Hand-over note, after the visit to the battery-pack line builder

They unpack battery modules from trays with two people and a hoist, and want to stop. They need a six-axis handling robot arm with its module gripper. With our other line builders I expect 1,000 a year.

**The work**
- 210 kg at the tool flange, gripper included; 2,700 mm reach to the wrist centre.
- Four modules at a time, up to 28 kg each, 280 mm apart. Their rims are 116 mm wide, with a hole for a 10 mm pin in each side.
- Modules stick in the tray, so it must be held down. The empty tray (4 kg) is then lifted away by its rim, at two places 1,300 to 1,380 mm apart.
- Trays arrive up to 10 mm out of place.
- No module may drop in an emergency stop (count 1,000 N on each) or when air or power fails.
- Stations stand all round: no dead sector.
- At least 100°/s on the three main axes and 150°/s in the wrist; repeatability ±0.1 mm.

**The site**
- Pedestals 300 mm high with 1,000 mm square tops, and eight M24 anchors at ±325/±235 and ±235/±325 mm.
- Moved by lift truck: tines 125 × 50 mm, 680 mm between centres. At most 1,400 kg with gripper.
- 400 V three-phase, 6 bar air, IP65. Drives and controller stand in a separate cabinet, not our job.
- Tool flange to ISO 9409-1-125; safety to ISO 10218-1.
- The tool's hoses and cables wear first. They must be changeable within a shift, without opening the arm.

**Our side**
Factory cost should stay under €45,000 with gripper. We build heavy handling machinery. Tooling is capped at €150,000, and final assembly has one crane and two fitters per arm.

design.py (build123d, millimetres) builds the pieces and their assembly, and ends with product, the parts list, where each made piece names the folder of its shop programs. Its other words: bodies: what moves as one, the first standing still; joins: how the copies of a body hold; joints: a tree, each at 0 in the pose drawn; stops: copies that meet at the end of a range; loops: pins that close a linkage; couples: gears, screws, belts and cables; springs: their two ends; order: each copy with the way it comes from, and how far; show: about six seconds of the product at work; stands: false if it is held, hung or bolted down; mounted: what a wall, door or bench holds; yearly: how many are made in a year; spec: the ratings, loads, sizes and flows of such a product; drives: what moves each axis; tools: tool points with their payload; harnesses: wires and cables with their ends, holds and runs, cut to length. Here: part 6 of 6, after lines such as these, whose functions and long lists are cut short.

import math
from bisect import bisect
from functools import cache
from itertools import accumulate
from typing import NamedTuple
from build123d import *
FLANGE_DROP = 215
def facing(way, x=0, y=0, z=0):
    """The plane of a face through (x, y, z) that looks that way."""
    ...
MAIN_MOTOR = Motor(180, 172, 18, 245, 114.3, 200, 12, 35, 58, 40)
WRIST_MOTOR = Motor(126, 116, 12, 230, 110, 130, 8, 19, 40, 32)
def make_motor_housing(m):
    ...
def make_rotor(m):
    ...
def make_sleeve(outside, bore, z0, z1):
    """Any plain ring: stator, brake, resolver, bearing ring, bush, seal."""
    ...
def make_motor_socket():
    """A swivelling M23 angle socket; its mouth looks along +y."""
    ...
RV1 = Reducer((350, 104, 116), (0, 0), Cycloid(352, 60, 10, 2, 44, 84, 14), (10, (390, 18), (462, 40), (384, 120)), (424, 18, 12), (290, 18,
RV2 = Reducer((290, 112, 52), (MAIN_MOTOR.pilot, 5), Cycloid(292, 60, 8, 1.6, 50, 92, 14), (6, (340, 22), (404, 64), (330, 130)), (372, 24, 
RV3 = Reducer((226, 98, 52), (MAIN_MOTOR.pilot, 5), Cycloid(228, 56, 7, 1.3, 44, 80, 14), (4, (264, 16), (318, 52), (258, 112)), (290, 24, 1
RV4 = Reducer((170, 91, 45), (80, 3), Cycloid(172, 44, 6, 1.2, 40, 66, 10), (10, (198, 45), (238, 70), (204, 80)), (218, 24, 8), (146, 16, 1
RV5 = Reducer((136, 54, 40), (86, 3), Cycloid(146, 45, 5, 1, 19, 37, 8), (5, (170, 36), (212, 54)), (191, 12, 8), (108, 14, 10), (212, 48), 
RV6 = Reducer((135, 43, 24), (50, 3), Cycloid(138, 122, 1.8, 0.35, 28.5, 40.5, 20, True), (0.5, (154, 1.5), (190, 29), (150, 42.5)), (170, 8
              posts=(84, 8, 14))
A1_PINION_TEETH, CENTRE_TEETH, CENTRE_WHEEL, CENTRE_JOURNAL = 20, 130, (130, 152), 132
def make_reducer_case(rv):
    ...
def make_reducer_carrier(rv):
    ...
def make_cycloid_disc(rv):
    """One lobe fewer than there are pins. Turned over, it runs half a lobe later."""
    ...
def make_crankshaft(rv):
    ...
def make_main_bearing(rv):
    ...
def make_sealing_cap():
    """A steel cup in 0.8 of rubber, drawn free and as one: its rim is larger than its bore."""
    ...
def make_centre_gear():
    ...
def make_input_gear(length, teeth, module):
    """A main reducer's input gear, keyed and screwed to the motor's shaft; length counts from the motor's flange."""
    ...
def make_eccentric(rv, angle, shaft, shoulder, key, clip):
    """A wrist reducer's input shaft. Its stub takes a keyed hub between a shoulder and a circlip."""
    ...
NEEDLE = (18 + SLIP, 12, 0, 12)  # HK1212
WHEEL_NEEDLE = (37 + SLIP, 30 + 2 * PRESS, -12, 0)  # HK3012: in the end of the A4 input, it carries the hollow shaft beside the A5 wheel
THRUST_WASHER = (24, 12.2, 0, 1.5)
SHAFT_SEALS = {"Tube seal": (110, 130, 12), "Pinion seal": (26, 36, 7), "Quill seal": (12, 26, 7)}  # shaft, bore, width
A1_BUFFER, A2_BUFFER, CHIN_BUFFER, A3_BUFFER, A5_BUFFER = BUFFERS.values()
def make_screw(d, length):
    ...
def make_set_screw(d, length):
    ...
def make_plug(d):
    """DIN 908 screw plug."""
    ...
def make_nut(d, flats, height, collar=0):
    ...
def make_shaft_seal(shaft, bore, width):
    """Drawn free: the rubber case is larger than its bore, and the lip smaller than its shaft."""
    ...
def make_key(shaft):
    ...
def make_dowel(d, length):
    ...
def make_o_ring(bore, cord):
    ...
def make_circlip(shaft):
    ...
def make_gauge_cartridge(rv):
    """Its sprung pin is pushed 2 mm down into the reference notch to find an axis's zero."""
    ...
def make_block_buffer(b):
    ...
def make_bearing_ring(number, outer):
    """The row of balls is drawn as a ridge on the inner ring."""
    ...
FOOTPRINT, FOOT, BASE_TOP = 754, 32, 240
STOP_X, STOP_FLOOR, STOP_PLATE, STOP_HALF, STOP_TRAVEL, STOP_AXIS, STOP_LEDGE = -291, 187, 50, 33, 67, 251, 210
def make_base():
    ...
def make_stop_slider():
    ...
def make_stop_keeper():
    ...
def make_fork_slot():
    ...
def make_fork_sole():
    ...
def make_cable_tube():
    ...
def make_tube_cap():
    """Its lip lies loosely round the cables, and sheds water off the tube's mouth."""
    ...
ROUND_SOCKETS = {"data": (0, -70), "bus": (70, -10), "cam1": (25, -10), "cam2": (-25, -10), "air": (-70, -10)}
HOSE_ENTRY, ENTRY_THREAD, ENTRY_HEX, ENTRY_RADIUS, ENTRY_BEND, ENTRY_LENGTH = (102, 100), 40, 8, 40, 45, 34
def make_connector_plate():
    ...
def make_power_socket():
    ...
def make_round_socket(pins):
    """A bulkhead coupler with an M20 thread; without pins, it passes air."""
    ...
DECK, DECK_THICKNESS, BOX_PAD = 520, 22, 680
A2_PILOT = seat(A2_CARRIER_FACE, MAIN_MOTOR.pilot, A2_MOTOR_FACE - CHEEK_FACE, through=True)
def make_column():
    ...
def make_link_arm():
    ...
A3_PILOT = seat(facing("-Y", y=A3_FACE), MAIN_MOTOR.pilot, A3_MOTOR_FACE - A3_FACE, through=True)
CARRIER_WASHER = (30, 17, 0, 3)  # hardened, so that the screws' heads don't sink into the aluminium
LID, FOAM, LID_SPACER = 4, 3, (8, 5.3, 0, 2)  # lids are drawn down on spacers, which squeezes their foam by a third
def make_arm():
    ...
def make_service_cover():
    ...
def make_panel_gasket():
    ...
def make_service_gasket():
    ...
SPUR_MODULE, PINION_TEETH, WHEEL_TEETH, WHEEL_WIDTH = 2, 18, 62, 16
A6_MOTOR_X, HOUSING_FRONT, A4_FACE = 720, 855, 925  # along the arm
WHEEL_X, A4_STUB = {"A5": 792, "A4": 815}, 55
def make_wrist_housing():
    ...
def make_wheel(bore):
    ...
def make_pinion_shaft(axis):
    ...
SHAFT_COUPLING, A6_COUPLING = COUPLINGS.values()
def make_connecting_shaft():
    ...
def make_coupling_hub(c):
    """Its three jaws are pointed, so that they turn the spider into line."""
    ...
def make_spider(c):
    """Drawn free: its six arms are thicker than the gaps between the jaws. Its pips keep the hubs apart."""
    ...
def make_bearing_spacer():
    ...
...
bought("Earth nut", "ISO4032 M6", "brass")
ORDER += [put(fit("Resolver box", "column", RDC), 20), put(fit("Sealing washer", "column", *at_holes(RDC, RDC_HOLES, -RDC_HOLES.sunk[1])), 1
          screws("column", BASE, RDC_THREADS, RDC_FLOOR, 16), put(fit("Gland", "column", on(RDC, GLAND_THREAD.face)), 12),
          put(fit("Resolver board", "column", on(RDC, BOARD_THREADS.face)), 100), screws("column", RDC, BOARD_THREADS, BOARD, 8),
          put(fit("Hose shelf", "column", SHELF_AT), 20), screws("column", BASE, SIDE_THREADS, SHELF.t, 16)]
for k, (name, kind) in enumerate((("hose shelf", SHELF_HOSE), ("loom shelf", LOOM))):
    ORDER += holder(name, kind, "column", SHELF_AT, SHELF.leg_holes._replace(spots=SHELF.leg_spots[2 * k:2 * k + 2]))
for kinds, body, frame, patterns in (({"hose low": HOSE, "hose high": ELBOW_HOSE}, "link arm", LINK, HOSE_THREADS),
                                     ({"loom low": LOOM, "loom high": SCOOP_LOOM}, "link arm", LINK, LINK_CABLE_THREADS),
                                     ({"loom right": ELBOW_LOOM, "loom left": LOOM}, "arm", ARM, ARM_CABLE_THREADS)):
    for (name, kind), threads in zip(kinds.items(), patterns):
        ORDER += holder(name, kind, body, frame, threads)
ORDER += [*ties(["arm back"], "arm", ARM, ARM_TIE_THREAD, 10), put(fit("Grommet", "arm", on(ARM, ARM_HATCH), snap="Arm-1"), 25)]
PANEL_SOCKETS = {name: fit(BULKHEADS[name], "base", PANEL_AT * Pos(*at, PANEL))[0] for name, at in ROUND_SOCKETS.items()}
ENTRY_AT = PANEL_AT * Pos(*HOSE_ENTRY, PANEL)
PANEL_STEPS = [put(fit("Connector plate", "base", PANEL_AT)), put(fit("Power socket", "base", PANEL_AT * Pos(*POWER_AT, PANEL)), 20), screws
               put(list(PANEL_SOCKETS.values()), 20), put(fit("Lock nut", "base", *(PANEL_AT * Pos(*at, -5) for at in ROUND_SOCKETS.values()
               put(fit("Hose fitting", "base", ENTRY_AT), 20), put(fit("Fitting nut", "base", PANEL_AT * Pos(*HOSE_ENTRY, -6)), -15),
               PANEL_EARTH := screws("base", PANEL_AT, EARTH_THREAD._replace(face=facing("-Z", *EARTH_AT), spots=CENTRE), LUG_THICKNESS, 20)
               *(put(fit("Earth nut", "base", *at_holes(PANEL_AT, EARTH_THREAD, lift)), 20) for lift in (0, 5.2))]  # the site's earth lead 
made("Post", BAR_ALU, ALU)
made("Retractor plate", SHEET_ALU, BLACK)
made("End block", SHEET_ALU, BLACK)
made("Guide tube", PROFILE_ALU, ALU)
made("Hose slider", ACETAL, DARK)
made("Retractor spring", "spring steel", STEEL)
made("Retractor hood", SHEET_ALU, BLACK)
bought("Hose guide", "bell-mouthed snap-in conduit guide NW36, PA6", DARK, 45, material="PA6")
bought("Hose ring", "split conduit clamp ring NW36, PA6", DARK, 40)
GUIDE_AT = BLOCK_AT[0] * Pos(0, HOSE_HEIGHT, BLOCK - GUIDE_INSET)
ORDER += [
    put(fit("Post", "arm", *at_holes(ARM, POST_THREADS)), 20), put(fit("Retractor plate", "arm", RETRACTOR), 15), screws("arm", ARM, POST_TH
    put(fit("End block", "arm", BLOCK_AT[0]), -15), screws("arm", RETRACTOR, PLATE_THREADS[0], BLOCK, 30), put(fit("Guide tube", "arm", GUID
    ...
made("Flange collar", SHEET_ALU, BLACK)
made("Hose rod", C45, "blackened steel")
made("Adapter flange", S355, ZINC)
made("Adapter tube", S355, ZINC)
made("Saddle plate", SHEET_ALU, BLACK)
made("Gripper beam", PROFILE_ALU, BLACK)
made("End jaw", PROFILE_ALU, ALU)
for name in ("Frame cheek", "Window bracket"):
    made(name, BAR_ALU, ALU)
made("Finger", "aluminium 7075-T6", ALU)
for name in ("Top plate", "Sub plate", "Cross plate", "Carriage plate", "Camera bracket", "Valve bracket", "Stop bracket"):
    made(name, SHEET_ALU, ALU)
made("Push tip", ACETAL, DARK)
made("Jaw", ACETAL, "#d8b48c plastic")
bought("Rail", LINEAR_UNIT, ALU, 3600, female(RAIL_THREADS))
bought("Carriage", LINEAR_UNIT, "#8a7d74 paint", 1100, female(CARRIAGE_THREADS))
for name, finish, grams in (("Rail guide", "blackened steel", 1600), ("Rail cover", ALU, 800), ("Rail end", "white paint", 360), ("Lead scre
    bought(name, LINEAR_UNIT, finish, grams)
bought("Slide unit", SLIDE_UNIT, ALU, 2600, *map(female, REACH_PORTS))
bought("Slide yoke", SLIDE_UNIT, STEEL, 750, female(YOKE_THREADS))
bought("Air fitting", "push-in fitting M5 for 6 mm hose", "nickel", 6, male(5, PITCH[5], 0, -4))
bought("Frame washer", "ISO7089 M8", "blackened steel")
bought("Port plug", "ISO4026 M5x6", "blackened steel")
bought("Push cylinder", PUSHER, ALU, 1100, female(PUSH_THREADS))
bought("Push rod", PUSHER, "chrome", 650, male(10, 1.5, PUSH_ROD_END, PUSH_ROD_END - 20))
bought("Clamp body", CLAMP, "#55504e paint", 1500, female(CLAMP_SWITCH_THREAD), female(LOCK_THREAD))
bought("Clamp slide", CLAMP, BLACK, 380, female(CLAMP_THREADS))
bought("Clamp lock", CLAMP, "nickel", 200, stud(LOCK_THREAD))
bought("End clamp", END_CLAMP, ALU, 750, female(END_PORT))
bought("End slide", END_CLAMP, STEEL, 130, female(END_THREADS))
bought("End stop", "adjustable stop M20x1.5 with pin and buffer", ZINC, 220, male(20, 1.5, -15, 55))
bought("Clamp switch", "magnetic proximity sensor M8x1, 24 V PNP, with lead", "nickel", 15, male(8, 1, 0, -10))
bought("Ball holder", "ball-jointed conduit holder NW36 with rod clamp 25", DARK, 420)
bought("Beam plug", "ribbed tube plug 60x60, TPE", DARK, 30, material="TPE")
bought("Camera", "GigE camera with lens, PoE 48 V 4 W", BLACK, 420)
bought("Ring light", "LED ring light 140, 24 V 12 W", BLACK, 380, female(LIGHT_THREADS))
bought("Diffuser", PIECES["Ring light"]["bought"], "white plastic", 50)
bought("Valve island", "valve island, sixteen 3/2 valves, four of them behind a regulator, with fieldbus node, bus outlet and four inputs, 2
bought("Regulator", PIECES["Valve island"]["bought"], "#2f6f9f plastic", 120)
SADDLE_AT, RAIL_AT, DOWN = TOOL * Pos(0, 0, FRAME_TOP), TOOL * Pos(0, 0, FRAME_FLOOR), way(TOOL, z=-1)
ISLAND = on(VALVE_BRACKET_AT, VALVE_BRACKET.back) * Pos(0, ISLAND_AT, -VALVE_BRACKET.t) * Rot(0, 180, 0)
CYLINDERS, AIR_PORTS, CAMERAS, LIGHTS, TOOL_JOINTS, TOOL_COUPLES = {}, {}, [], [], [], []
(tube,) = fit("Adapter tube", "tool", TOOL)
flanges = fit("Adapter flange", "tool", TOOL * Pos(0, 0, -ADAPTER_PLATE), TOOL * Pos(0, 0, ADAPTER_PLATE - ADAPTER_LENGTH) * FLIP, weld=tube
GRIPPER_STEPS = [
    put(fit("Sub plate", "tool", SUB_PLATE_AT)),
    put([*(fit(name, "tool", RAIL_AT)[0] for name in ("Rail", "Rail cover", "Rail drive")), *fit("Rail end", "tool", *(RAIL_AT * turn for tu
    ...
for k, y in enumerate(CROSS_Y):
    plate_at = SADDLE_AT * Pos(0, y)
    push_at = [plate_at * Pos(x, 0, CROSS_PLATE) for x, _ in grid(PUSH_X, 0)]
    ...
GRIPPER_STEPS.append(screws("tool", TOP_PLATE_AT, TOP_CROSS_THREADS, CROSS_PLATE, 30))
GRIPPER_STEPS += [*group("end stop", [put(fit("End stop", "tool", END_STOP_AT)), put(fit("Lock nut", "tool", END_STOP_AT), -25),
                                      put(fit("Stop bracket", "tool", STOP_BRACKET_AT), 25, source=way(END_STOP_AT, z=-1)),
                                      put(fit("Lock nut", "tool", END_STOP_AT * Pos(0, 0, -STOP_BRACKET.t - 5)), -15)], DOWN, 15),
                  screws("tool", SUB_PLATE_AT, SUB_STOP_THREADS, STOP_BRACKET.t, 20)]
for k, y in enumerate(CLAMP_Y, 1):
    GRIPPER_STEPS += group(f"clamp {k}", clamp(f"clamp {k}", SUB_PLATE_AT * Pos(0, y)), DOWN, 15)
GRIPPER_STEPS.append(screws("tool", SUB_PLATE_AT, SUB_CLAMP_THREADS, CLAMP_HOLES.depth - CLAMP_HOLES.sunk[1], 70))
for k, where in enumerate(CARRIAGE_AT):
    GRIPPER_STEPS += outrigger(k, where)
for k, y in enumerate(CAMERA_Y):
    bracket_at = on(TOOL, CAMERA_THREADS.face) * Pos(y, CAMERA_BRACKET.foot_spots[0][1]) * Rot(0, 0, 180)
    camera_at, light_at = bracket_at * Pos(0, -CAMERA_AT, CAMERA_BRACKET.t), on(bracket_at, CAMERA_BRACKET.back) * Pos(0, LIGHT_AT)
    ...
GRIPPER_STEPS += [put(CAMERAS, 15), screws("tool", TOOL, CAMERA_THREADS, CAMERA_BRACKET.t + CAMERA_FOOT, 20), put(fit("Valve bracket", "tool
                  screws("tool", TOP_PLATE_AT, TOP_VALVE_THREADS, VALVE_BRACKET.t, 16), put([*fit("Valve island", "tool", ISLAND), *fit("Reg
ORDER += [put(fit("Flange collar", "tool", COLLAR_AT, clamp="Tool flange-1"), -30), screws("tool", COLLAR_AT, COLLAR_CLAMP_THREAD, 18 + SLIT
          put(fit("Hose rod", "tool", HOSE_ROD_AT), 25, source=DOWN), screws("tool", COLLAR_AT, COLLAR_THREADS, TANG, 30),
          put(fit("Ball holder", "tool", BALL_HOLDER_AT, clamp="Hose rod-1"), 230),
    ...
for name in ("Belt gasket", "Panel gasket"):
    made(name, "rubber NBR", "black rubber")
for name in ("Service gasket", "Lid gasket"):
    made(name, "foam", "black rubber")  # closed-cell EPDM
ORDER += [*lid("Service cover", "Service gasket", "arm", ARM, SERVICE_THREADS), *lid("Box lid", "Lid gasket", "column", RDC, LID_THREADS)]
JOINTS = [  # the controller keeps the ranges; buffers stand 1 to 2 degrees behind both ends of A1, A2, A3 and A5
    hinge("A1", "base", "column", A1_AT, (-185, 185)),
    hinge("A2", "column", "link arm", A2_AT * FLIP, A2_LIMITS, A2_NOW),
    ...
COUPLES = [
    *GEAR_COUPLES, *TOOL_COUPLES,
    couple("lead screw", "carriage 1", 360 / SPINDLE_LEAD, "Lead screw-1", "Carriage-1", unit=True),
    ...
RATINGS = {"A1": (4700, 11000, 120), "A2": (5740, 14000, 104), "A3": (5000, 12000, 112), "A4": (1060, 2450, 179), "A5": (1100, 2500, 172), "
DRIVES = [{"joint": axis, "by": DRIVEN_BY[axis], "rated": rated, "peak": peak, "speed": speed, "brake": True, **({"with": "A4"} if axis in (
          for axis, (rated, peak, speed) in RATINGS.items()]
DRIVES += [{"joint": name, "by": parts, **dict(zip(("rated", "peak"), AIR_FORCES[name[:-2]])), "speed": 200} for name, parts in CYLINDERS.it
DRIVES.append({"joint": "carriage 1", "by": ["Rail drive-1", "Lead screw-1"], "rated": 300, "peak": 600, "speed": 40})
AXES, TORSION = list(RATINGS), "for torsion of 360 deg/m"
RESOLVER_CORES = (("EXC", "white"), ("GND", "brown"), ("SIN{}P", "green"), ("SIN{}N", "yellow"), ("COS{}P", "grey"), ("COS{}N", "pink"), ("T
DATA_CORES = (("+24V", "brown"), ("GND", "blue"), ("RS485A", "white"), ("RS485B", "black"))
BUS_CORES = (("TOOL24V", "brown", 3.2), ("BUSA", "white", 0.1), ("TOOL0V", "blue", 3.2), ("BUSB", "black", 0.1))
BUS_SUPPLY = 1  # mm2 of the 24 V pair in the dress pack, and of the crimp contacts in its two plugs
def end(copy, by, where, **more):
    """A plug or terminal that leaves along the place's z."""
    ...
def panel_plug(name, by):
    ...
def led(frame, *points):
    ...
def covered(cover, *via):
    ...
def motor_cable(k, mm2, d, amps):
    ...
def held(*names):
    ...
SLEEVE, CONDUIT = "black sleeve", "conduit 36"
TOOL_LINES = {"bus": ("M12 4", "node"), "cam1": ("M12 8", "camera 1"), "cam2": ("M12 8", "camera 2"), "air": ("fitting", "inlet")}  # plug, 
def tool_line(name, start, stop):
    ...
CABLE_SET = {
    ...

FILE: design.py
    "wires": [["PE", "base earth.1", "column earth.1", f"10 mm2 green-yellow flex robot wire {TORSION}"],
              ["PE", "deck earth.1", "link earth.1", f"6 mm2 green-yellow flex robot wire {TORSION}"]],
    "cables": [
        *(motor_cable(k, *((6, 15, 18) if k < 3 else (1.5, 10, 7))) for k in range(6)),
        *({"kind": "8x0.14 screened twisted-pair robot cable", "d": 5.4, "from": f"J{k}", "to": f"A{k} resolver",
           "cores": [[net.format(k), str(n), str(n), colour, 0.05] for n, (net, colour) in enumerate(RESOLVER_CORES, 1)]} for k in range(1, 7)),
        {"kind": f"4x0.34 screened twisted-pair robot cable {TORSION}", "d": 5.6, "from": "data", "to": "J7",
         "cores": [[net, str(n), str(n), colour, 0.3] for n, (net, colour) in enumerate(DATA_CORES, 1)]}]}

DRESS_PACK = {
    "name": "Dress pack", "after": "@gripper",
    "ends": {**{name: panel_plug(name, by) | ({"mm2": BUS_SUPPLY} if name == "bus" else {}) for name, (by, _) in TOOL_LINES.items()},
             "inlet": end("Valve island-1", "fitting", on(ISLAND, INLET_FACE, STUB)), "node": end("Valve island-1", "M12 4", on(ISLAND, INLET_FACE, STUB) * Pos(*BUS_SPOTS[0]), mm2=BUS_SUPPLY),
             **{f"camera {k}": end(copy, "M12 8", on(place_of(copy), CAMERA_SOCKET, STUB)) for k, copy in enumerate(CAMERAS, 1)}},
    "holds": held("entry", "hose shelf", "hose low", "hose high", "slider", "ball"),
    "runs": [
        *([name, length, *led(BASE, (-345, ROUND_SOCKETS[name][0] + 20, 140), (-350, 95, 85)), point(ENTRY_AT), "entry"] for name, length in zip(TOOL_LINES, (345, 380, 410, 495))),
        # this loop hangs over the edge of the robot's pedestal, and winds round the base as A1 turns
        covered(CONDUIT, "entry", 2160, *led(BASE, (-685, 230, 60), (-915, 200, 40), (-1045, 10, 35), (-1005, -215, 85), (-840, -370, 140), (-620, -450, 205), (-395, -470, 280),
                                             (-175, -460, 365)), "hose shelf"),
        covered(CONDUIT, "hose shelf", 820, *led(BASE, (190, -444, 475), (330, -444, 415), (435, -444, 480), (455, -444, 600), (400, -447, 760)), "hose low"),
        covered(CONDUIT, "hose low", 697, "hose high"),
        covered(CONDUIT, "hose high", 1540, *led(ARM, (35, -425, -70), (0, -415, 110), (-30, -380, 270), (-100, -330, 350), (-280, -280, 310), (-410, -160, 270), (-370, -40, 305),
                                                 (-200, 0, 355)), "slider"),
        covered(CONDUIT, "slider", 1940, *led(ARM, (140, 0, 358), (400, 0, 358), (535, -65, 305), (700, -180, 160), (775, -197, 40), (870, -130, -48), (950, 15, -77),
                                              (1020, 150, -60), (1130, 270, -10), (1270, 290, 10)), "ball"),
        *(["ball", 770, *led(TOOL, (140, 130, -150), (100, -20, -190), (30, -200, -130)), name] for name in ("inlet", "node")),
        ["ball", 830, *led(TOOL, (150, 130, -130), (130, -100, -110), (148, -390, -100)), "camera 1"],
        ["ball", 255, *led(TOOL, (140, 130, -110)), "camera 2"]],
    "cables": [tool_line(name, name, stop) for name, (_, stop) in TOOL_LINES.items()]}


def to_clamp(y, tie):
    """Down between rail and beam, to the back of the clamp at y."""
    return (-100, (y + tie) / 2, -245), (-92, y, -320), (-95, y, -385)


AIR_WAYS = {  # each cylinder's hose: its first tie, the length to there, its last tie, the length from there, and the way on
    "end clamp 1": (None, 0, None, 610, (-20, -530, -215), (-110, -560, -235), (-300, -530, -200)),
    "reach 1": (None, 0, None, 340, (10, -525, -205), (-40, -555, -215), (-110, -545, -190)),
    "clamp 1": (None, 0, None, 385, (-10, -440, -225), (-70, -410, -245), (-92, -420, -320), (-95, -420, -385)),
    "pusher 2": ("front 1", 290, "front 1", 395, (110, -180, -170), (150, -210, -30)),
    "clamp 2": ("rear 1", 290, "rear 1", 305, *to_clamp(CLAMP_Y[1], CROSS_Y[0])),
    "pusher 3": ("front 1", 280, "front 2", 530, (40, 345, -225), (-90, 320, -150), (-150, 280, -30)),
    "pusher 1": ("rear 1", 280, "rear 1", 400, (-110, -180, -170), (-150, -210, -30)),
    "pusher 4": ("front 1", 275, "front 2", 380, (110, 320, -170), (150, 300, -30)),
    "clamp 3": ("rear 1", 275, "rear 1", 590, (-100, 0, -245), *to_clamp(CLAMP_Y[2], 0)),
    "reach 2": ("front 1", 270, "front 2", 535, (60, 400, -235), (-80, 480, -200)),
    "clamp 4": ("rear 1", 275, "rear 2", 345, *to_clamp(CLAMP_Y[3], CROSS_Y[1])),
    "end clamp 2": ("front 1", 270, "front 2", 800, (40, 400, -240), (-160, 460, -235), (-330, 540, -190))}
TO_TIE = {"rear 1": led(TOOL, (-10, -420, -225), (-70, -350, -235)), "front 1": led(TOOL, (40, -420, -225), (90, -350, -238))}
SWITCH_WAYS = {"clamp 1": (0, 380), "clamp 2": (310, 295), "clamp 3": (325, 605), "clamp 4": (325, 335)}  # each switch's lead follows its clamp's hose: lengths to the first tie, and from the last
LOCK_WAYS = {"clamp 1": (0, 410), "clamp 2": (255, 270), "clamp 3": (275, 590), "clamp 4": (245, 345)}  # and so does each lock's hose
GRIPPER_LINES = {
    "name": "Gripper lines", "after": "Valve island-1",
    "ends": {**{f"{name} valve": end("Valve island-1", "fitting", on(ISLAND, VALVE_FACE, STUB) * Pos(*spot)) for name, spot in zip(AIR_WAYS, VALVE_SPOTS)},
             **{name: end(copy, "fitting", where) for name, (copy, where) in AIR_PORTS.items()},
             **{f"{name} lock valve": end("Valve island-1", "fitting", on(ISLAND, VALVE_FACE, STUB) * Pos(*spot)) for name, spot in zip(LOCK_WAYS, LOCK_VALVE_SPOTS)},
             **{f"{name} lock": end(CYLINDERS[name][0], "fitting", on(place_of(CYLINDERS[name][0]), LOCK_PORT, FITTING)) for name in LOCK_WAYS},
             **{f"output {k}": end("Valve island-1", "M8 3", on(ISLAND, VALVE_FACE, STUB) * Pos(*spot), keyed="by a tag") for k, spot in enumerate(LIGHT_OUTPUTS, 1)},
             **{f"light {k}": end(copy, "lead", on(place_of(copy), facing("+X", LIGHT_D / 2, 0, 12))) for k, copy in enumerate(LIGHTS, 1)},
             **{f"{name} input": end("Valve island-1", "M8 3", on(ISLAND, VALVE_FACE, STUB) * Pos(*spot), keyed="by a tag") for name, spot in zip(SWITCH_WAYS, SWITCH_INPUTS)},
             **{f"{name} switch": end(f"Clamp switch-{k}", "lead", place_of(f"Clamp switch-{k}") * Pos(0, 0, FITTING)) for k, name in enumerate(SWITCH_WAYS, 1)},
             "bus outlet": end("Valve island-1", "M12 4", on(ISLAND, INLET_FACE, STUB) * Pos(*BUS_SPOTS[1]), keyed="by its gender"),
             "rail motor": end("Rail drive-1", "M12 4", on(RAIL_AT, RAIL_MOTOR_SOCKET, STUB))},
    "holds": held("front 1", "front 2", "rear 1", "rear 2"),
    "runs": [*([f"{name} valve", length, *TO_TIE[first], first] for name, (first, length, *_) in AIR_WAYS.items() if first),
             *([last or f"{name} valve", length, *led(TOOL, *points), name] for name, (_, _, last, length, *points) in AIR_WAYS.items()),
             *(covered("ties", f"{side} 1", CROSS_Y[1] - CROSS_Y[0] + 4, f"{side} 2") for side in ("front", "rear")),
             *([f"{name} input", length, *TO_TIE["rear 1"], "rear 1"] for name, (length, _) in SWITCH_WAYS.items() if AIR_WAYS[name][0]),
             *([AIR_WAYS[name][2] or f"{name} input", length, *led(TOOL, *AIR_WAYS[name][4:]), f"{name} switch"] for name, (_, length) in SWITCH_WAYS.items()),
             *([f"{name} lock valve", length, *TO_TIE[AIR_WAYS[name][0]], AIR_WAYS[name][0]] for name, (length, _) in LOCK_WAYS.items() if AIR_WAYS[name][0]),
             *([AIR_WAYS[name][2] or f"{name} lock valve", length, *led(TOOL, *AIR_WAYS[name][4:]), f"{name} lock"] for name, (_, length) in LOCK_WAYS.items()),
             ["bus outlet", 295, *led(TOOL, (-30, -310, -130), (-70, -370, -190), (-97, -340, -232)), "rear 1"], ["rear 2", 485, *led(TOOL, (-95, 420, -255), (-90, 540, -305)), "rail motor"],
             ["output 1", 455, *led(TOOL, (10, -530, -245), (95, -450, -255), (142, -360, -340)), "light 1"],
             ["output 2", 365, *led(TOOL, (50, -530, -240), (90, -380, -240)), "front 1"],
             ["front 2", 430, *led(TOOL, (115, 335, -290), (148, 240, -410)), "light 2"]],

    "cables": [*({"kind": "blue PU hose 6x4", "d": 6, "from": f"{name} valve", "to": name} for name in AIR_WAYS),
               *({"kind": "blue PU hose 4x2.5", "d": 4, "from": f"{name} lock valve", "to": f"{name} lock"} for name in LOCK_WAYS),
               {"kind": "4x0.5 screened twisted-pair cable", "d": 6, "from": "bus outlet", "to": "rail motor",
                "cores": [[net, str(n), str(n), colour, min(amps, 1.5)] for n, (net, colour, amps) in enumerate(BUS_CORES, 1)]},
               *({"kind": "2x0.25 cable", "d": 4, "from": f"output {k}", "to": f"light {k}", "cores": [[f"LIGHT{k}", "1", "1", "brown", 0.5], ["TOOL0V", "3", "2", "blue", 0.5]]} for k in (1, 2)),
               *({"kind": "3x0.14 cable", "d": 3.5, "from": f"{name} input", "to": f"{name} switch",
                  "cores": [["TOOL24V", "1", "1", "brown", 0.02], ["TOOL0V", "3", "2", "blue", 0.02], [f"SHUT{name[-1]}", "2", "3", "black", 0.01]]} for name in SWITCH_WAYS)]}
HARNESSES = [CABLE_SET, DRESS_PACK, GRIPPER_LINES]

if __name__ == "__main__":
    assembly = Compound(children=[
        place_of("A1 reducer carrier-1") * make_reducer_carrier(RV1),  # A1 reducer carrier-1
        place_of("A1 reducer case-1") * make_reducer_case(RV1),  # A1 reducer case-1
        place_of("A1 lip seal-1") * make_sleeve(*RV1.seal),  # A1 lip seal-1
        *[at * make_main_bearing(RV1) for at in PLACES["A1 main bearing"]],  # A1 main bearing
        *[at * make_crankshaft(RV1) for at in PLACES["A1 crankshaft"]],  # A1 crankshaft
        *[at * make_cycloid_disc(RV1) for at in PLACES["A1 cycloid disc"]],  # A1 cycloid disc
        place_of("O-ring 381x2-1") * make_o_ring(381, 2),  # O-ring 381x2-1
        place_of("A1 gauge cartridge-1") * make_gauge_cartridge(RV1),  # A1 gauge cartridge-1
        place_of("A2 gauge cartridge-1") * make_gauge_cartridge(RV2),  # A2 gauge cartridge-1
        place_of("A3 gauge cartridge-1") * make_gauge_cartridge(RV3),  # A3 gauge cartridge-1
        place_of("A4 gauge cartridge-1") * make_gauge_cartridge(RV4),  # A4 gauge cartridge-1
        place_of("A5 gauge cartridge-1") * make_gauge_cartridge(RV5),  # A5 gauge cartridge-1
        place_of("A6 gauge cartridge-1") * make_gauge_cartridge(RV6),  # A6 gauge cartridge-1
        place_of("A1 centre gear-1") * make_centre_gear(),  # A1 centre gear-1
        place_of("Base-1") * make_base(),  # Base-1
        *[at * make_holder(TRUNK) for at in PLACES["Trunk holder"]],  # Trunk holder
        place_of("Cable tube-1") * make_cable_tube(),  # Cable tube-1
        place_of("O-ring 113x2-1") * make_o_ring(113, 2),  # O-ring 113x2-1
        place_of("Column-1") * make_column(),  # Column-1
        place_of("Tube seal-1") * make_shaft_seal(*SHAFT_SEALS["Tube seal"]),  # Tube seal-1
        *[at * make_plug(12) for at in PLACES["Screw plug"]],  # Screw plug
        *[at * make_tie_mount() for at in PLACES["Tie mount"]],  # Tie mount
        *[at * make_motor_housing(MAIN_MOTOR) for at in PLACES["Main motor"]],  # Main motor
        *[at * make_sleeve(*MAIN_MOTOR.stack) for at in PLACES["Main stator"]],  # Main stator
        *[at * make_rotor(MAIN_MOTOR) for at in PLACES["Main rotor"]],  # Main rotor
        *[at * make_sleeve(*MAIN_MOTOR.brake) for at in PLACES["Main brake"]],  # Main brake
        *[at * make_sleeve(*MAIN_MOTOR.resolver) for at in PLACES["Main resolver"]],  # Main resolver
        *[at * make_motor_socket() for at in PLACES["Motor socket"]],  # Motor socket
        *[at * make_o_ring(122, 2) for at in PLACES["O-ring 122x2"]],  # O-ring 122x2
        place_of("A1 reducer input-1") * make_input_gear(DECK - BASE_TOP - CENTRE_WHEEL[0], A1_PINION_TEETH, RV1.cranks.module),  # A1 reducer input-1
        place_of("Deck bracket-1") * make_angle(DECK_BRACKET),  # Deck bracket-1
        *[at * make_nut(8, 13, 6.8, 2.4) for at in PLACES["Nut M8"]],  # Nut M8
        *[at * make_block_buffer(A1_BUFFER) for at in PLACES["A1 buffer"]],  # A1 buffer
        place_of("A2 buffer-1") * make_block_buffer(A2_BUFFER),  # A2 buffer-1
        place_of("Chin buffer-1") * make_block_buffer(CHIN_BUFFER),  # Chin buffer-1
        *[at * make_block_buffer(A3_BUFFER) for at in PLACES["A3 buffer"]],  # A3 buffer
        *[at * make_block_buffer(A5_BUFFER) for at in PLACES["A5 buffer"]],  # A5 buffer
        place_of("Stop slider-1") * make_stop_slider(),  # Stop slider-1
        place_of("Stop keeper-1") * make_stop_keeper(),  # Stop keeper-1
        *[at * make_fork_sole() for at in PLACES["Fork sole"]],  # Fork sole
        *[at * make_fork_slot() for at in PLACES["Fork slot"]],  # Fork slot
        place_of("Link arm-1") * make_link_arm(),  # Link arm-1
        place_of("A2 reducer carrier-1") * make_reducer_carrier(RV2),  # A2 reducer carrier-1
        place_of("A2 reducer case-1") * make_reducer_case(RV2),  # A2 reducer case-1
        place_of("A2 lip seal-1") * make_sleeve(*RV2.seal),  # A2 lip seal-1
        *[at * make_main_bearing(RV2) for at in PLACES["A2 main bearing"]],  # A2 main bearing
        *[at * make_crankshaft(RV2) for at in PLACES["A2 crankshaft"]],  # A2 crankshaft
        *[at * make_cycloid_disc(RV2) for at in PLACES["A2 cycloid disc"]],  # A2 cycloid disc
        place_of("O-ring 327x2-1") * make_o_ring(327, 2),  # O-ring 327x2-1
        place_of("A3 reducer carrier-1") * make_reducer_carrier(RV3),  # A3 reducer carrier-1
        place_of("A3 reducer case-1") * make_reducer_case(RV3),  # A3 reducer case-1
        place_of("A3 lip seal-1") * make_sleeve(*RV3.seal),  # A3 lip seal-1
        *[at * make_main_bearing(RV3) for at in PLACES["A3 main bearing"]],  # A3 main bearing
        *[at * make_crankshaft(RV3) for at in PLACES["A3 crankshaft"]],  # A3 crankshaft
        *[at * make_cycloid_disc(RV3) for at in PLACES["A3 cycloid disc"]],  # A3 cycloid disc
        place_of("O-ring 255x2-1") * make_o_ring(255, 2),  # O-ring 255x2-1
        place_of("A2 reducer input-1") * make_input_gear(A2_PILOT.depth + RV2.gears[1], RV2.cranks.sun, RV2.cranks.module),  # A2 reducer input-1
        place_of("Arm-1") * make_arm(),  # Arm-1
        *[at * make_sleeve(*CARRIER_WASHER) for at in PLACES["Carrier washer"]],  # Carrier washer
        place_of("A3 reducer input-1") * make_input_gear(A3_PILOT.depth + RV3.gears[1], RV3.cranks.sun, RV3.cranks.module),  # A3 reducer input-1
        place_of("Hollow shaft-1") * make_hollow_shaft(),  # Hollow shaft-1
        place_of("Inner shaft-1") * make_inner_shaft(),  # Inner shaft-1
        *[at * make_circlip(30) for at in PLACES["Circlip 30"]],  # Circlip 30
        place_of("Wrist body-1") * make_wrist_body(),  # Wrist body-1
        *[at * make_bearing_ring("6906", False) for at in PLACES["Bearing 6906 inner"]],  # Bearing 6906 inner
        *[at * make_bearing_ring("6906", True) for at in PLACES["Bearing 6906 outer"]],  # Bearing 6906 outer
        *[at * make_sleeve(*NEEDLE) for at in PLACES["Needle bearing"]],  # Needle bearing
        *[at * make_key(30) for at in PLACES["Key 8"]],  # Key 8
        *[at * make_bevel(LARGE_BEVEL) for at in PLACES["Large bevel"]],  # Large bevel
        place_of("A4 reducer carrier-1") * make_reducer_carrier(RV4),  # A4 reducer carrier-1
        place_of("A4 reducer case-1") * make_reducer_case(RV4),  # A4 reducer case-1
        place_of("A4 lip seal-1") * make_sleeve(*RV4.seal),  # A4 lip seal-1
        *[at * make_main_bearing(RV4) for at in PLACES["A4 main bearing"]],  # A4 main bearing
        place_of("A4 reducer input-1") * make_eccentric(RV4, CAM_ANGLE["A4"], A4_STUB, *(A4_FACE - WHEEL_X["A4"] - z for z in (WHEEL_WIDTH, WHEEL_WIDTH / 2, 0))),  # A4 reducer input-1
        *[at * make_cycloid_disc(RV4) for at in PLACES["A4 cycloid disc"]],  # A4 cycloid disc
        place_of("O-ring 201x2-1") * make_o_ring(201, 2),  # O-ring 201x2-1
        place_of("A4 wheel-1") * make_wheel(A4_STUB),  # A4 wheel-1
        place_of("Circlip 55-1") * make_circlip(A4_STUB),  # Circlip 55-1
        *[at * make_sleeve(*LARGE_BEVEL.shim) for at in PLACES["Large shim"]],  # Large shim
        *[at * make_sleeve(*SMALL_BEVEL.shim) for at in PLACES["Small shim"]],  # Small shim
        place_of("Neck shim-1") * make_sleeve(*NECK_SHIM),  # Neck shim-1
        place_of("A5 wheel-1") * make_wheel(30),  # A5 wheel-1
        *[at * make_sleeve(*THRUST_WASHER) for at in PLACES["Thrust washer"]],  # Thrust washer
        *[at * make_key(12) for at in PLACES["Key 4"]],  # Key 4
        *[at * make_key(19) for at in PLACES["Key 6"]],  # Key 6
        *[at * make_bevel(SMALL_BEVEL) for at in PLACES["Small bevel"]],  # Small bevel
        *[at * make_circlip(12) for at in PLACES["Circlip 12"]],  # Circlip 12
        *[at * make_coupling_hub(SHAFT_COUPLING) for at in PLACES["Coupling hub"]],  # Coupling hub
        *[at * make_spider(SHAFT_COUPLING) for at in PLACES["Coupling spider"]],  # Coupling spider
        *[at * make_coupling_hub(A6_COUPLING) for at in PLACES["A6 coupling hub"]],  # A6 coupling hub
        place_of("A6 coupling spider-1") * make_spider(A6_COUPLING),  # A6 coupling spider-1
        place_of("Wheel bearing-1") * make_sleeve(*WHEEL_NEEDLE),  # Wheel bearing-1
        *[at * make_set_screw(6, 8) for at in PLACES["Set screw"]],  # Set screw
        place_of("Swing frame-1") * make_swing_frame(),  # Swing frame-1
        place_of("A5 reducer carrier-1") * make_reducer_carrier(RV5),  # A5 reducer carrier-1
        place_of("A5 reducer case-1") * make_reducer_case(RV5),  # A5 reducer case-1
        place_of("A5 lip seal-1") * make_sleeve(*RV5.seal),  # A5 lip seal-1
        *[at * make_main_bearing(RV5) for at in PLACES["A5 main bearing"]],  # A5 main bearing
        place_of("A5 reducer input-1") * make_eccentric(RV5, CAM_ANGLE["A5"], 30, *(HEAD_FACE + z for z in LARGE_BEVEL.seat)),  # A5 reducer input-1
        *[at * make_cycloid_disc(RV5) for at in PLACES["A5 cycloid disc"]],  # A5 cycloid disc
        *[at * make_o_ring(167, 2) for at in PLACES["O-ring 167x2"]],  # O-ring 167x2
        place_of("Dome cover-1") * make_dome_cover(),  # Dome cover-1
        place_of("Quill-1") * make_quill(QUILL, QUILL_HOLES),  # Quill-1
        place_of("Yoke quill-1") * make_quill(YOKE_QUILL, YOKE_QUILL_HOLES),  # Yoke quill-1
        place_of("Sealing cap-1") * make_sealing_cap(),  # Sealing cap-1
        *[at * make_cross_shaft() for at in PLACES["Cross shaft"]],  # Cross shaft
        place_of("Bearing 6816 inner-1") * make_bearing_ring("6816", False),  # Bearing 6816 inner-1
        place_of("Bearing 6816 outer-1") * make_bearing_ring("6816", True),  # Bearing 6816 outer-1
        *[at * make_o_ring(53, 2) for at in PLACES["O-ring 53x2"]],  # O-ring 53x2
        *[at * make_shaft_seal(*SHAFT_SEALS["Quill seal"]) for at in PLACES["Quill seal"]],  # Quill seal
        *[at * make_bearing_ring("6201", False) for at in PLACES["Bearing 6201 inner"]],  # Bearing 6201 inner
        *[at * make_bearing_ring("6201", True) for at in PLACES["Bearing 6201 outer"]],  # Bearing 6201 outer
        *[at * make_pulley() for at in PLACES["Pulley"]],  # Pulley
        place_of("Belt-1") * make_belt(),  # Belt-1
        place_of("Idler hub-1") * make_idler_hub(),  # Idler hub-1
        place_of("Idler-1") * make_idler(),  # Idler-1
        place_of("Belt gasket-1") * make_belt_gasket(),  # Belt gasket-1
        place_of("Belt cover-1") * make_belt_cover(),  # Belt cover-1
        place_of("A6 reducer carrier-1") * make_reducer_carrier(RV6),  # A6 reducer carrier-1
        place_of("A6 reducer case-1") * make_reducer_case(RV6),  # A6 reducer case-1
        place_of("A6 lip seal-1") * make_sleeve(*RV6.seal),  # A6 lip seal-1
        *[at * make_main_bearing(RV6) for at in PLACES["A6 main bearing"]],  # A6 main bearing
        place_of("A6 reducer input-1") * make_eccentric(RV6, CAM_ANGLE["A6"], 12, *(FLANGE_DROP - FLANGE_THICKNESS - BELT_CENTRES - z for z in SMALL_BEVEL.seat)),  # A6 reducer input-1
        *[at * make_cycloid_disc(RV6) for at in PLACES["A6 cycloid disc"]],  # A6 cycloid disc
        place_of("O-ring 147x2-1") * make_o_ring(147, 2),  # O-ring 147x2-1
        place_of("Tool flange-1") * make_tool_flange(),  # Tool flange-1
        *[at * make_dowel(6, 16) for at in PLACES["Dowel 6x16"]],  # Dowel 6x16
        *[at * make_dowel(8, 20) for at in PLACES["Dowel 8x20"]],  # Dowel 8x20
        *[at * make_dowel(10, 24) for at in PLACES["Dowel 10x24"]],  # Dowel 10x24
        *[at * make_dowel(10, 50) for at in PLACES["Dowel 10x50"]],  # Dowel 10x50
        place_of("Wrist housing-1") * make_wrist_housing(),  # Wrist housing-1
        place_of("A4 pinion shaft-1") * make_pinion_shaft("A4"),  # A4 pinion shaft-1
        *[at * make_bearing_ring("6004", False) for at in PLACES["Bearing 6004 inner"]],  # Bearing 6004 inner
        *[at * make_bearing_ring("6004", True) for at in PLACES["Bearing 6004 outer"]],  # Bearing 6004 outer
        *[at * make_bearing_ring("3004", False) for at in PLACES["Bearing 3004 inner"]],  # Bearing 3004 inner
        *[at * make_bearing_ring("3004", True) for at in PLACES["Bearing 3004 outer"]],  # Bearing 3004 outer
        *[at * make_shaft_seal(*SHAFT_SEALS["Pinion seal"]) for at in PLACES["Pinion seal"]],  # Pinion seal
        *[at * make_bearing_spacer() for at in PLACES["Bearing spacer"]],  # Bearing spacer
        *[at * make_circlip(20) for at in PLACES["Circlip 20"]],  # Circlip 20
        place_of("A5 pinion shaft-1") * make_pinion_shaft("A5"),  # A5 pinion shaft-1
        *[at * make_o_ring(110, 2) for at in PLACES["O-ring 110x2"]],  # O-ring 110x2
        *[at * make_motor_housing(WRIST_MOTOR) for at in PLACES["Wrist motor"]],  # Wrist motor
        *[at * make_sleeve(*WRIST_MOTOR.stack) for at in PLACES["Wrist stator"]],  # Wrist stator
        *[at * make_rotor(WRIST_MOTOR) for at in PLACES["Wrist rotor"]],  # Wrist rotor
        *[at * make_sleeve(*WRIST_MOTOR.brake) for at in PLACES["Wrist brake"]],  # Wrist brake
        *[at * make_sleeve(*WRIST_MOTOR.resolver) for at in PLACES["Wrist resolver"]],  # Wrist resolver
        *[at * make_connecting_shaft() for at in PLACES["Connecting shaft"]],  # Connecting shaft
        place_of("Barrel-1") * make_barrel(),  # Barrel-1
        place_of("End cap-1") * make_end_cap(),  # End cap-1
        place_of("Rear eye-1") * make_rear_eye(),  # Rear eye-1
        place_of("Barrel flange-1") * make_barrel_flange(),  # Barrel flange-1
        *[at * make_bearing_ring("NNF5008", False) for at in PLACES["Bearing NNF5008 inner"]],  # Bearing NNF5008 inner
        *[at * make_bearing_ring("NNF5008", True) for at in PLACES["Bearing NNF5008 outer"]],  # Bearing NNF5008 outer
        place_of("Piston rod-1") * make_piston_rod(),  # Piston rod-1
        place_of("O-ring 20x2.5-1") * make_o_ring(20, 2.5),  # O-ring 20x2.5-1
        place_of("Piston-1") * make_piston(),  # Piston-1
        place_of("Piston seal-1") * make_sleeve(*PISTON_SEAL),  # Piston seal-1
        place_of("O-ring 73x3-1") * make_o_ring(73, 3),  # O-ring 73x3-1
        place_of("Cylinder head-1") * make_cylinder_head(),  # Cylinder head-1
        place_of("Rod seal-1") * make_sleeve(*ROD_SEAL),  # Rod seal-1
        place_of("Rod boot-1") * make_rod_boot(),  # Rod boot-1
        place_of("Rod eye-1") * make_rod_eye(),  # Rod eye-1
        place_of("Pressure gauge-1") * make_pressure_gauge(),  # Pressure gauge-1
        place_of("Breather-1") * make_breather(),  # Breather-1
        place_of("Fill coupling-1") * make_fill_coupling(),  # Fill coupling-1
        place_of("Rupture disc-1") * make_rupture_disc(),  # Rupture disc-1
        *[at * make_accumulator() for at in PLACES["Accumulator"]],  # Accumulator
        place_of("Pivot pin-1") * make_pivot_pin(),  # Pivot pin-1
        place_of("Eye pin-1") * make_eye_pin(),  # Eye pin-1
        place_of("Eye spacer-1") * make_eye_spacer(),  # Eye spacer-1
        place_of("End plate-1") * make_end_plate(),  # End plate-1
        place_of("Resolver box-1") * make_resolver_box(),  # Resolver box-1
        *[at * make_sleeve(*BONDED_SEAL) for at in PLACES["Sealing washer"]],  # Sealing washer
        place_of("Gland-1") * make_gland(),  # Gland-1
        place_of("Resolver board-1") * make_resolver_board(),  # Resolver board-1
        place_of("Hose holder-1") * make_holder(HOSE),  # Hose holder-1
        place_of("Shelf hose holder-1") * make_holder(SHELF_HOSE),  # Shelf hose holder-1
        place_of("Scoop loom holder-1") * make_holder(SCOOP_LOOM),  # Scoop loom holder-1
        place_of("Hose shelf-1") * make_angle(SHELF),  # Hose shelf-1
        *[at * make_holder(LOOM) for at in PLACES["Loom holder"]],  # Loom holder
        place_of("Elbow hose holder-1") * make_holder(ELBOW_HOSE),  # Elbow hose holder-1
        place_of("Elbow loom holder-1") * make_holder(ELBOW_LOOM),  # Elbow loom holder-1
        place_of("Hose fitting-1") * make_hose_fitting(),  # Hose fitting-1
        place_of("Fitting nut-1") * make_nut(ENTRY_THREAD, 46, 6),  # Fitting nut-1
        place_of("Grommet-1") * make_grommet(),  # Grommet-1
        *[at * make_round_socket(4) for at in PLACES["Data socket"]],  # Data socket
        *[at * make_round_socket(4) for at in PLACES["Bus socket"]],  # Bus socket
        *[at * make_round_socket(8) for at in PLACES["Network socket"]],  # Network socket
        *[at * make_round_socket(0) for at in PLACES["Air union"]],  # Air union
        place_of("Panel gasket-1") * make_panel_gasket(),  # Panel gasket-1
        place_of("Tube cap-1") * make_tube_cap(),  # Tube cap-1
        place_of("Connector plate-1") * make_connector_plate(),  # Connector plate-1
        place_of("Power socket-1") * make_power_socket(),  # Power socket-1
        *[at * make_nut(20, 26, 5) for at in PLACES["Lock nut"]],  # Lock nut
        *[at * make_nut(6, 10, 5.2) for at in PLACES["Earth nut"]],  # Earth nut
        *[at * make_post() for at in PLACES["Post"]],  # Post
        place_of("Retractor plate-1") * make_retractor_plate(),  # Retractor plate-1
        *[at * make_end_block() for at in PLACES["End block"]],  # End block
        place_of("Guide tube-1") * make_guide_tube(),  # Guide tube-1
        place_of("Hose slider-1") * make_hose_slider(),  # Hose slider-1
        place_of("Hose ring-1") * make_hose_ring(),  # Hose ring-1

        place_of("Retractor spring-1") * make_sleeve(SPRING_D, SPRING_D - 2 * SPRING_WIRE, 0, SPRING_FITTED),  # Retractor spring-1
        place_of("Retractor hood-1") * make_retractor_hood(),  # Retractor hood-1
        *[at * make_hose_guide() for at in PLACES["Hose guide"]],  # Hose guide
        place_of("Adapter tube-1") * make_adapter_tube(),  # Adapter tube-1
        *[at * make_adapter_flange() for at in PLACES["Adapter flange"]],  # Adapter flange
        place_of("Gripper beam-1") * make_gripper_beam(),  # Gripper beam-1
        place_of("Saddle plate-1") * make_saddle_plate(),  # Saddle plate-1
        *[at * make_beam_plug() for at in PLACES["Beam plug"]],  # Beam plug
        *[at * make_cross_plate() for at in PLACES["Cross plate"]],  # Cross plate
        *[at * make_push_cylinder() for at in PLACES["Push cylinder"]],  # Push cylinder
        *[at * make_push_rod() for at in PLACES["Push rod"]],  # Push rod
        *[at * make_push_tip() for at in PLACES["Push tip"]],  # Push tip
        place_of("Top plate-1") * make_frame_plate(TOP_PLATE_HOLES),  # Top plate-1
        place_of("Sub plate-1") * make_frame_plate(SUB_PLATE_HOLES),  # Sub plate-1
        place_of("Rail-1") * make_rail(),  # Rail-1
        place_of("Rail cover-1") * make_rail_cover(),  # Rail cover-1
        place_of("Rail drive-1") * make_rail_drive(),  # Rail drive-1
        place_of("Lead screw-1") * make_lead_screw(),  # Lead screw-1
        place_of("End stop-1") * make_end_stop(),  # End stop-1
        place_of("Stop bracket-1") * make_angle(STOP_BRACKET),  # Stop bracket-1
        *[at * make_frame_cheek() for at in PLACES["Frame cheek"]],  # Frame cheek
        *[at * make_sleeve(*FRAME_WASHER) for at in PLACES["Frame washer"]],  # Frame washer
        *[at * make_rail_guide() for at in PLACES["Rail guide"]],  # Rail guide
        *[at * make_rail_end() for at in PLACES["Rail end"]],  # Rail end
        *[at * make_carriage() for at in PLACES["Carriage"]],  # Carriage
        *[at * make_carriage_plate() for at in PLACES["Carriage plate"]],  # Carriage plate
        *[at * make_window_bracket() for at in PLACES["Window bracket"]],  # Window bracket
        *[at * make_slide_unit() for at in PLACES["Slide unit"]],  # Slide unit
        *[at * make_slide_yoke() for at in PLACES["Slide yoke"]],  # Slide yoke
        *[at * make_air_fitting() for at in PLACES["Air fitting"]],  # Air fitting
        *[at * make_end_clamp() for at in PLACES["End clamp"]],  # End clamp
        *[at * make_end_slide() for at in PLACES["End slide"]],  # End slide
        *[at * make_clamp_body() for at in PLACES["Clamp body"]],  # Clamp body
        *[at * make_clamp_lock() for at in PLACES["Clamp lock"]],  # Clamp lock
        *[at * make_set_screw(5, 6) for at in PLACES["Port plug"]],  # Port plug
        *[at * make_clamp_slide() for at in PLACES["Clamp slide"]],  # Clamp slide
        *[at * make_finger() for at in PLACES["Finger"]],  # Finger
        *[at * make_jaw() for at in PLACES["Jaw"]],  # Jaw
        *[at * make_end_jaw() for at in PLACES["End jaw"]],  # End jaw
        *[at * make_camera() for at in PLACES["Camera"]],  # Camera
        *[at * make_ring_light() for at in PLACES["Ring light"]],  # Ring light
        *[at * make_angle(CAMERA_BRACKET) for at in PLACES["Camera bracket"]],  # Camera bracket
        *[at * make_sleeve(132, 60, 20, 26) for at in PLACES["Diffuser"]],  # Diffuser
        place_of("Valve bracket-1") * make_angle(VALVE_BRACKET),  # Valve bracket-1
        place_of("Valve island-1") * make_valve_island(),  # Valve island-1
        place_of("Regulator-1") * make_regulator(),  # Regulator-1
        *[at * make_clamp_switch() for at in PLACES["Clamp switch"]],  # Clamp switch
        *[at * make_nut(10, 16, 8.4) for at in PLACES["Nut M10"]],  # Nut M10
        place_of("Flange collar-1") * make_flange_collar(),  # Flange collar-1
        place_of("Hose rod-1") * make_hose_rod(),  # Hose rod-1
        place_of("Ball holder-1") * make_ball_holder(),  # Ball holder-1
        place_of("Service gasket-1") * make_service_gasket(),  # Service gasket-1
        *[at * make_sleeve(*LID_SPACER) for at in PLACES["Lid spacer"]],  # Lid spacer
        place_of("Service cover-1") * make_service_cover(),  # Service cover-1
        place_of("Lid gasket-1") * make_lid_gasket(),  # Lid gasket-1
        place_of("Box lid-1") * make_box_lid(),  # Box lid-1
        *[at * make_screw(3, 8) for at in PLACES["Screw M3x8"]],  # Screw M3x8
        *[at * make_screw(4, 10) for at in PLACES["Screw M4x10"]],  # Screw M4x10
        *[at * make_screw(5, 10) for at in PLACES["Screw M5x10"]],  # Screw M5x10
        *[at * make_screw(5, 14) for at in PLACES["Screw M5x14"]],  # Screw M5x14
        *[at * make_screw(5, 20) for at in PLACES["Painted screw M5x20"]],  # Painted screw M5x20
        *[at * make_screw(5, 25) for at in PLACES["Screw M5x25"]],  # Screw M5x25
        *[at * make_screw(5, 30) for at in PLACES["Screw M5x30"]],  # Screw M5x30
        *[at * make_screw(6, 10) for at in PLACES["Screw M6x10"]],  # Screw M6x10
        *[at * make_screw(6, 12) for at in PLACES["Screw M6x12"]],  # Screw M6x12
        *[at * make_screw(6, 16) for at in PLACES["Painted screw M6x16"]],  # Painted screw M6x16
        *[at * make_screw(6, 16) for at in PLACES["Screw M6x16"]],  # Screw M6x16
        *[at * make_screw(6, 20) for at in PLACES["Screw M6x20"]],  # Screw M6x20
        *[at * make_screw(6, 25) for at in PLACES["Screw M6x25"]],  # Screw M6x25
        *[at * make_screw(6, 30) for at in PLACES["Screw M6x30"]],  # Screw M6x30
        *[at * make_screw(6, 40) for at in PLACES["Screw M6x40"]],  # Screw M6x40
        *[at * make_screw(6, 70) for at in PLACES["Screw M6x70"]],  # Screw M6x70
        *[at * make_screw(8, 16) for at in PLACES["Screw M8x16"]],  # Screw M8x16
        *[at * make_screw(8, 20) for at in PLACES["Screw M8x20"]],  # Screw M8x20
        *[at * make_screw(8, 25) for at in PLACES["Screw M8x25"]],  # Screw M8x25
        *[at * make_screw(8, 30) for at in PLACES["Painted screw M8x30"]],  # Painted screw M8x30
        *[at * make_screw(8, 30) for at in PLACES["Screw M8x30"]],  # Screw M8x30
        *[at * make_screw(8, 35) for at in PLACES["Screw M8x35"]],  # Screw M8x35
        *[at * make_screw(8, 40) for at in PLACES["Painted screw M8x40"]],  # Painted screw M8x40
        *[at * make_screw(8, 60) for at in PLACES["Screw M8x60"]],  # Screw M8x60
        *[at * make_screw(8, 100) for at in PLACES["Screw M8x100"]],  # Screw M8x100
        *[at * make_screw(8, 90) for at in PLACES["Screw M8x90"]],  # Screw M8x90
        *[at * make_screw(8, 180) for at in PLACES["Painted screw M8x180"]],  # Painted screw M8x180
        *[at * make_screw(10, 20) for at in PLACES["Screw M10x20"]],  # Screw M10x20
        *[at * make_screw(10, 30) for at in PLACES["Painted screw M10x30"]],  # Painted screw M10x30
        *[at * make_screw(10, 30) for at in PLACES["Screw M10x30"]],  # Screw M10x30
        *[at * make_screw(10, 40) for at in PLACES["Screw M10x40"]],  # Screw M10x40
        *[at * make_screw(10, 55) for at in PLACES["Screw M10x55"]],  # Screw M10x55
        *[at * make_screw(12, 35) for at in PLACES["Screw M12x35"]],  # Screw M12x35
        *[at * make_screw(12, 40) for at in PLACES["Screw M12x40"]],  # Screw M12x40
        *[at * make_screw(12, 45) for at in PLACES["Painted screw M12x45"]],  # Painted screw M12x45
        *[at * make_screw(12, 60) for at in PLACES["Painted screw M12x60"]],  # Painted screw M12x60
        *[at * make_screw(16, 50) for at in PLACES["Screw M16x50"]],  # Screw M16x50
        *[at * make_screw(16, 55) for at in PLACES["Screw M16x55"]],  # Screw M16x55
        *[at * make_screw(16, 60) for at in PLACES["Screw M16x60"]],  # Screw M16x60
    ])

product = {
    "name": "Six-axis handling robot, 210 kg, 2700 mm, with module gripper",
    "yearly": 1000,
    "pieces": PIECES,
    "bodies": BODIES,
    "joins": JOINS,
    "joints": JOINTS,
    "couples": COUPLES,
    "stops": [{"joint": "A1 stop", "at": side * STOP_TRAVEL, "between": ["Stop slider-1", f"A1 buffer-{k}"]} for k, side in ((1, -1), (2, 1))],
    "loops": [{"between": ["rod", "link arm"], "at": point(ROD_EYE_AT), "axis": LEFT}],
    "springs": [{"copy": "Retractor spring-1", "from": ["slider", point(GUIDE_AT, z=SLIDER_LENGTH)], "to": ["arm", point(GUIDE_AT, z=GUIDE_ROOM)]}],
    "drives": DRIVES,
    "tools": [{"on": "Tool flange-1", "at": point(TOOL), "payload_kg": 210}],  # the gripper's own 95 kg are part of it
    "harnesses": HARNESSES,
    "order": ORDER,
    "show": [
        {"move": {"A1": -35, "A2": 32, "A3": 8, "A5": -40, "A6": -25, "slider": 120}, "seconds": 1.6},
        {"move": {name: PUSH_STROKE if "pusher" in name else CLAMP_STROKE for name in CYLINDERS if name.startswith(("pusher", "clamp"))}, "seconds": 0.5},
        {"move": {"A1": 0, "A2": -5, "A3": -5, "A4": 30, "A5": 10, "A6": 0, "slider": 60, **{name: 0 for name in CYLINDERS if "pusher" in name}}, "seconds": 1.4},
        {"move": {"A1": 60, "A2": 25, "A3": 12, "A4": 0, "A5": -37, "A6": 60, "slider": 0, "carriage 1": CARRIAGE_STROKE}, "seconds": 1.6},
        {"move": {name: REACH_STROKE if "reach" in name else END_STROKE * ("end" in name) for name in CYLINDERS}, "seconds": 0.6},
        {"move": {name: 0 for name in [*RATINGS, *CYLINDERS, "carriage 1"]}, "seconds": 1.6}],
    "stands": False,
    "mounted": ["Base-1"],
    "spec": {"grams": 1077000 + 105000, "volts": 400, "ip": 65, "mates": [["Tool flange-1", "PCD 125"]],  # gripper, dress pack and fork slots are estimated at 105 kg
             "loads": [{"in": "Barrel-1", "bar": MOST_BAR},
                       {"on": "Finger-1", "newtons": LOCK_FORCE, "way": way(place_of("Finger-1"), z=1), "at": point(on(place_of("Finger-1"), FINGER_PIN_SEAT.face))}],
             "flows": [{"of": "oil", "bar": MOST_BAR, "in": point(CYLINDER, 0, ACCUMULATOR_OFFSET, HEAD_START + 13), "out": point(CYLINDER, 0, PORT_OFFSET, BARREL_END - 8), "bore": 6}]},
}
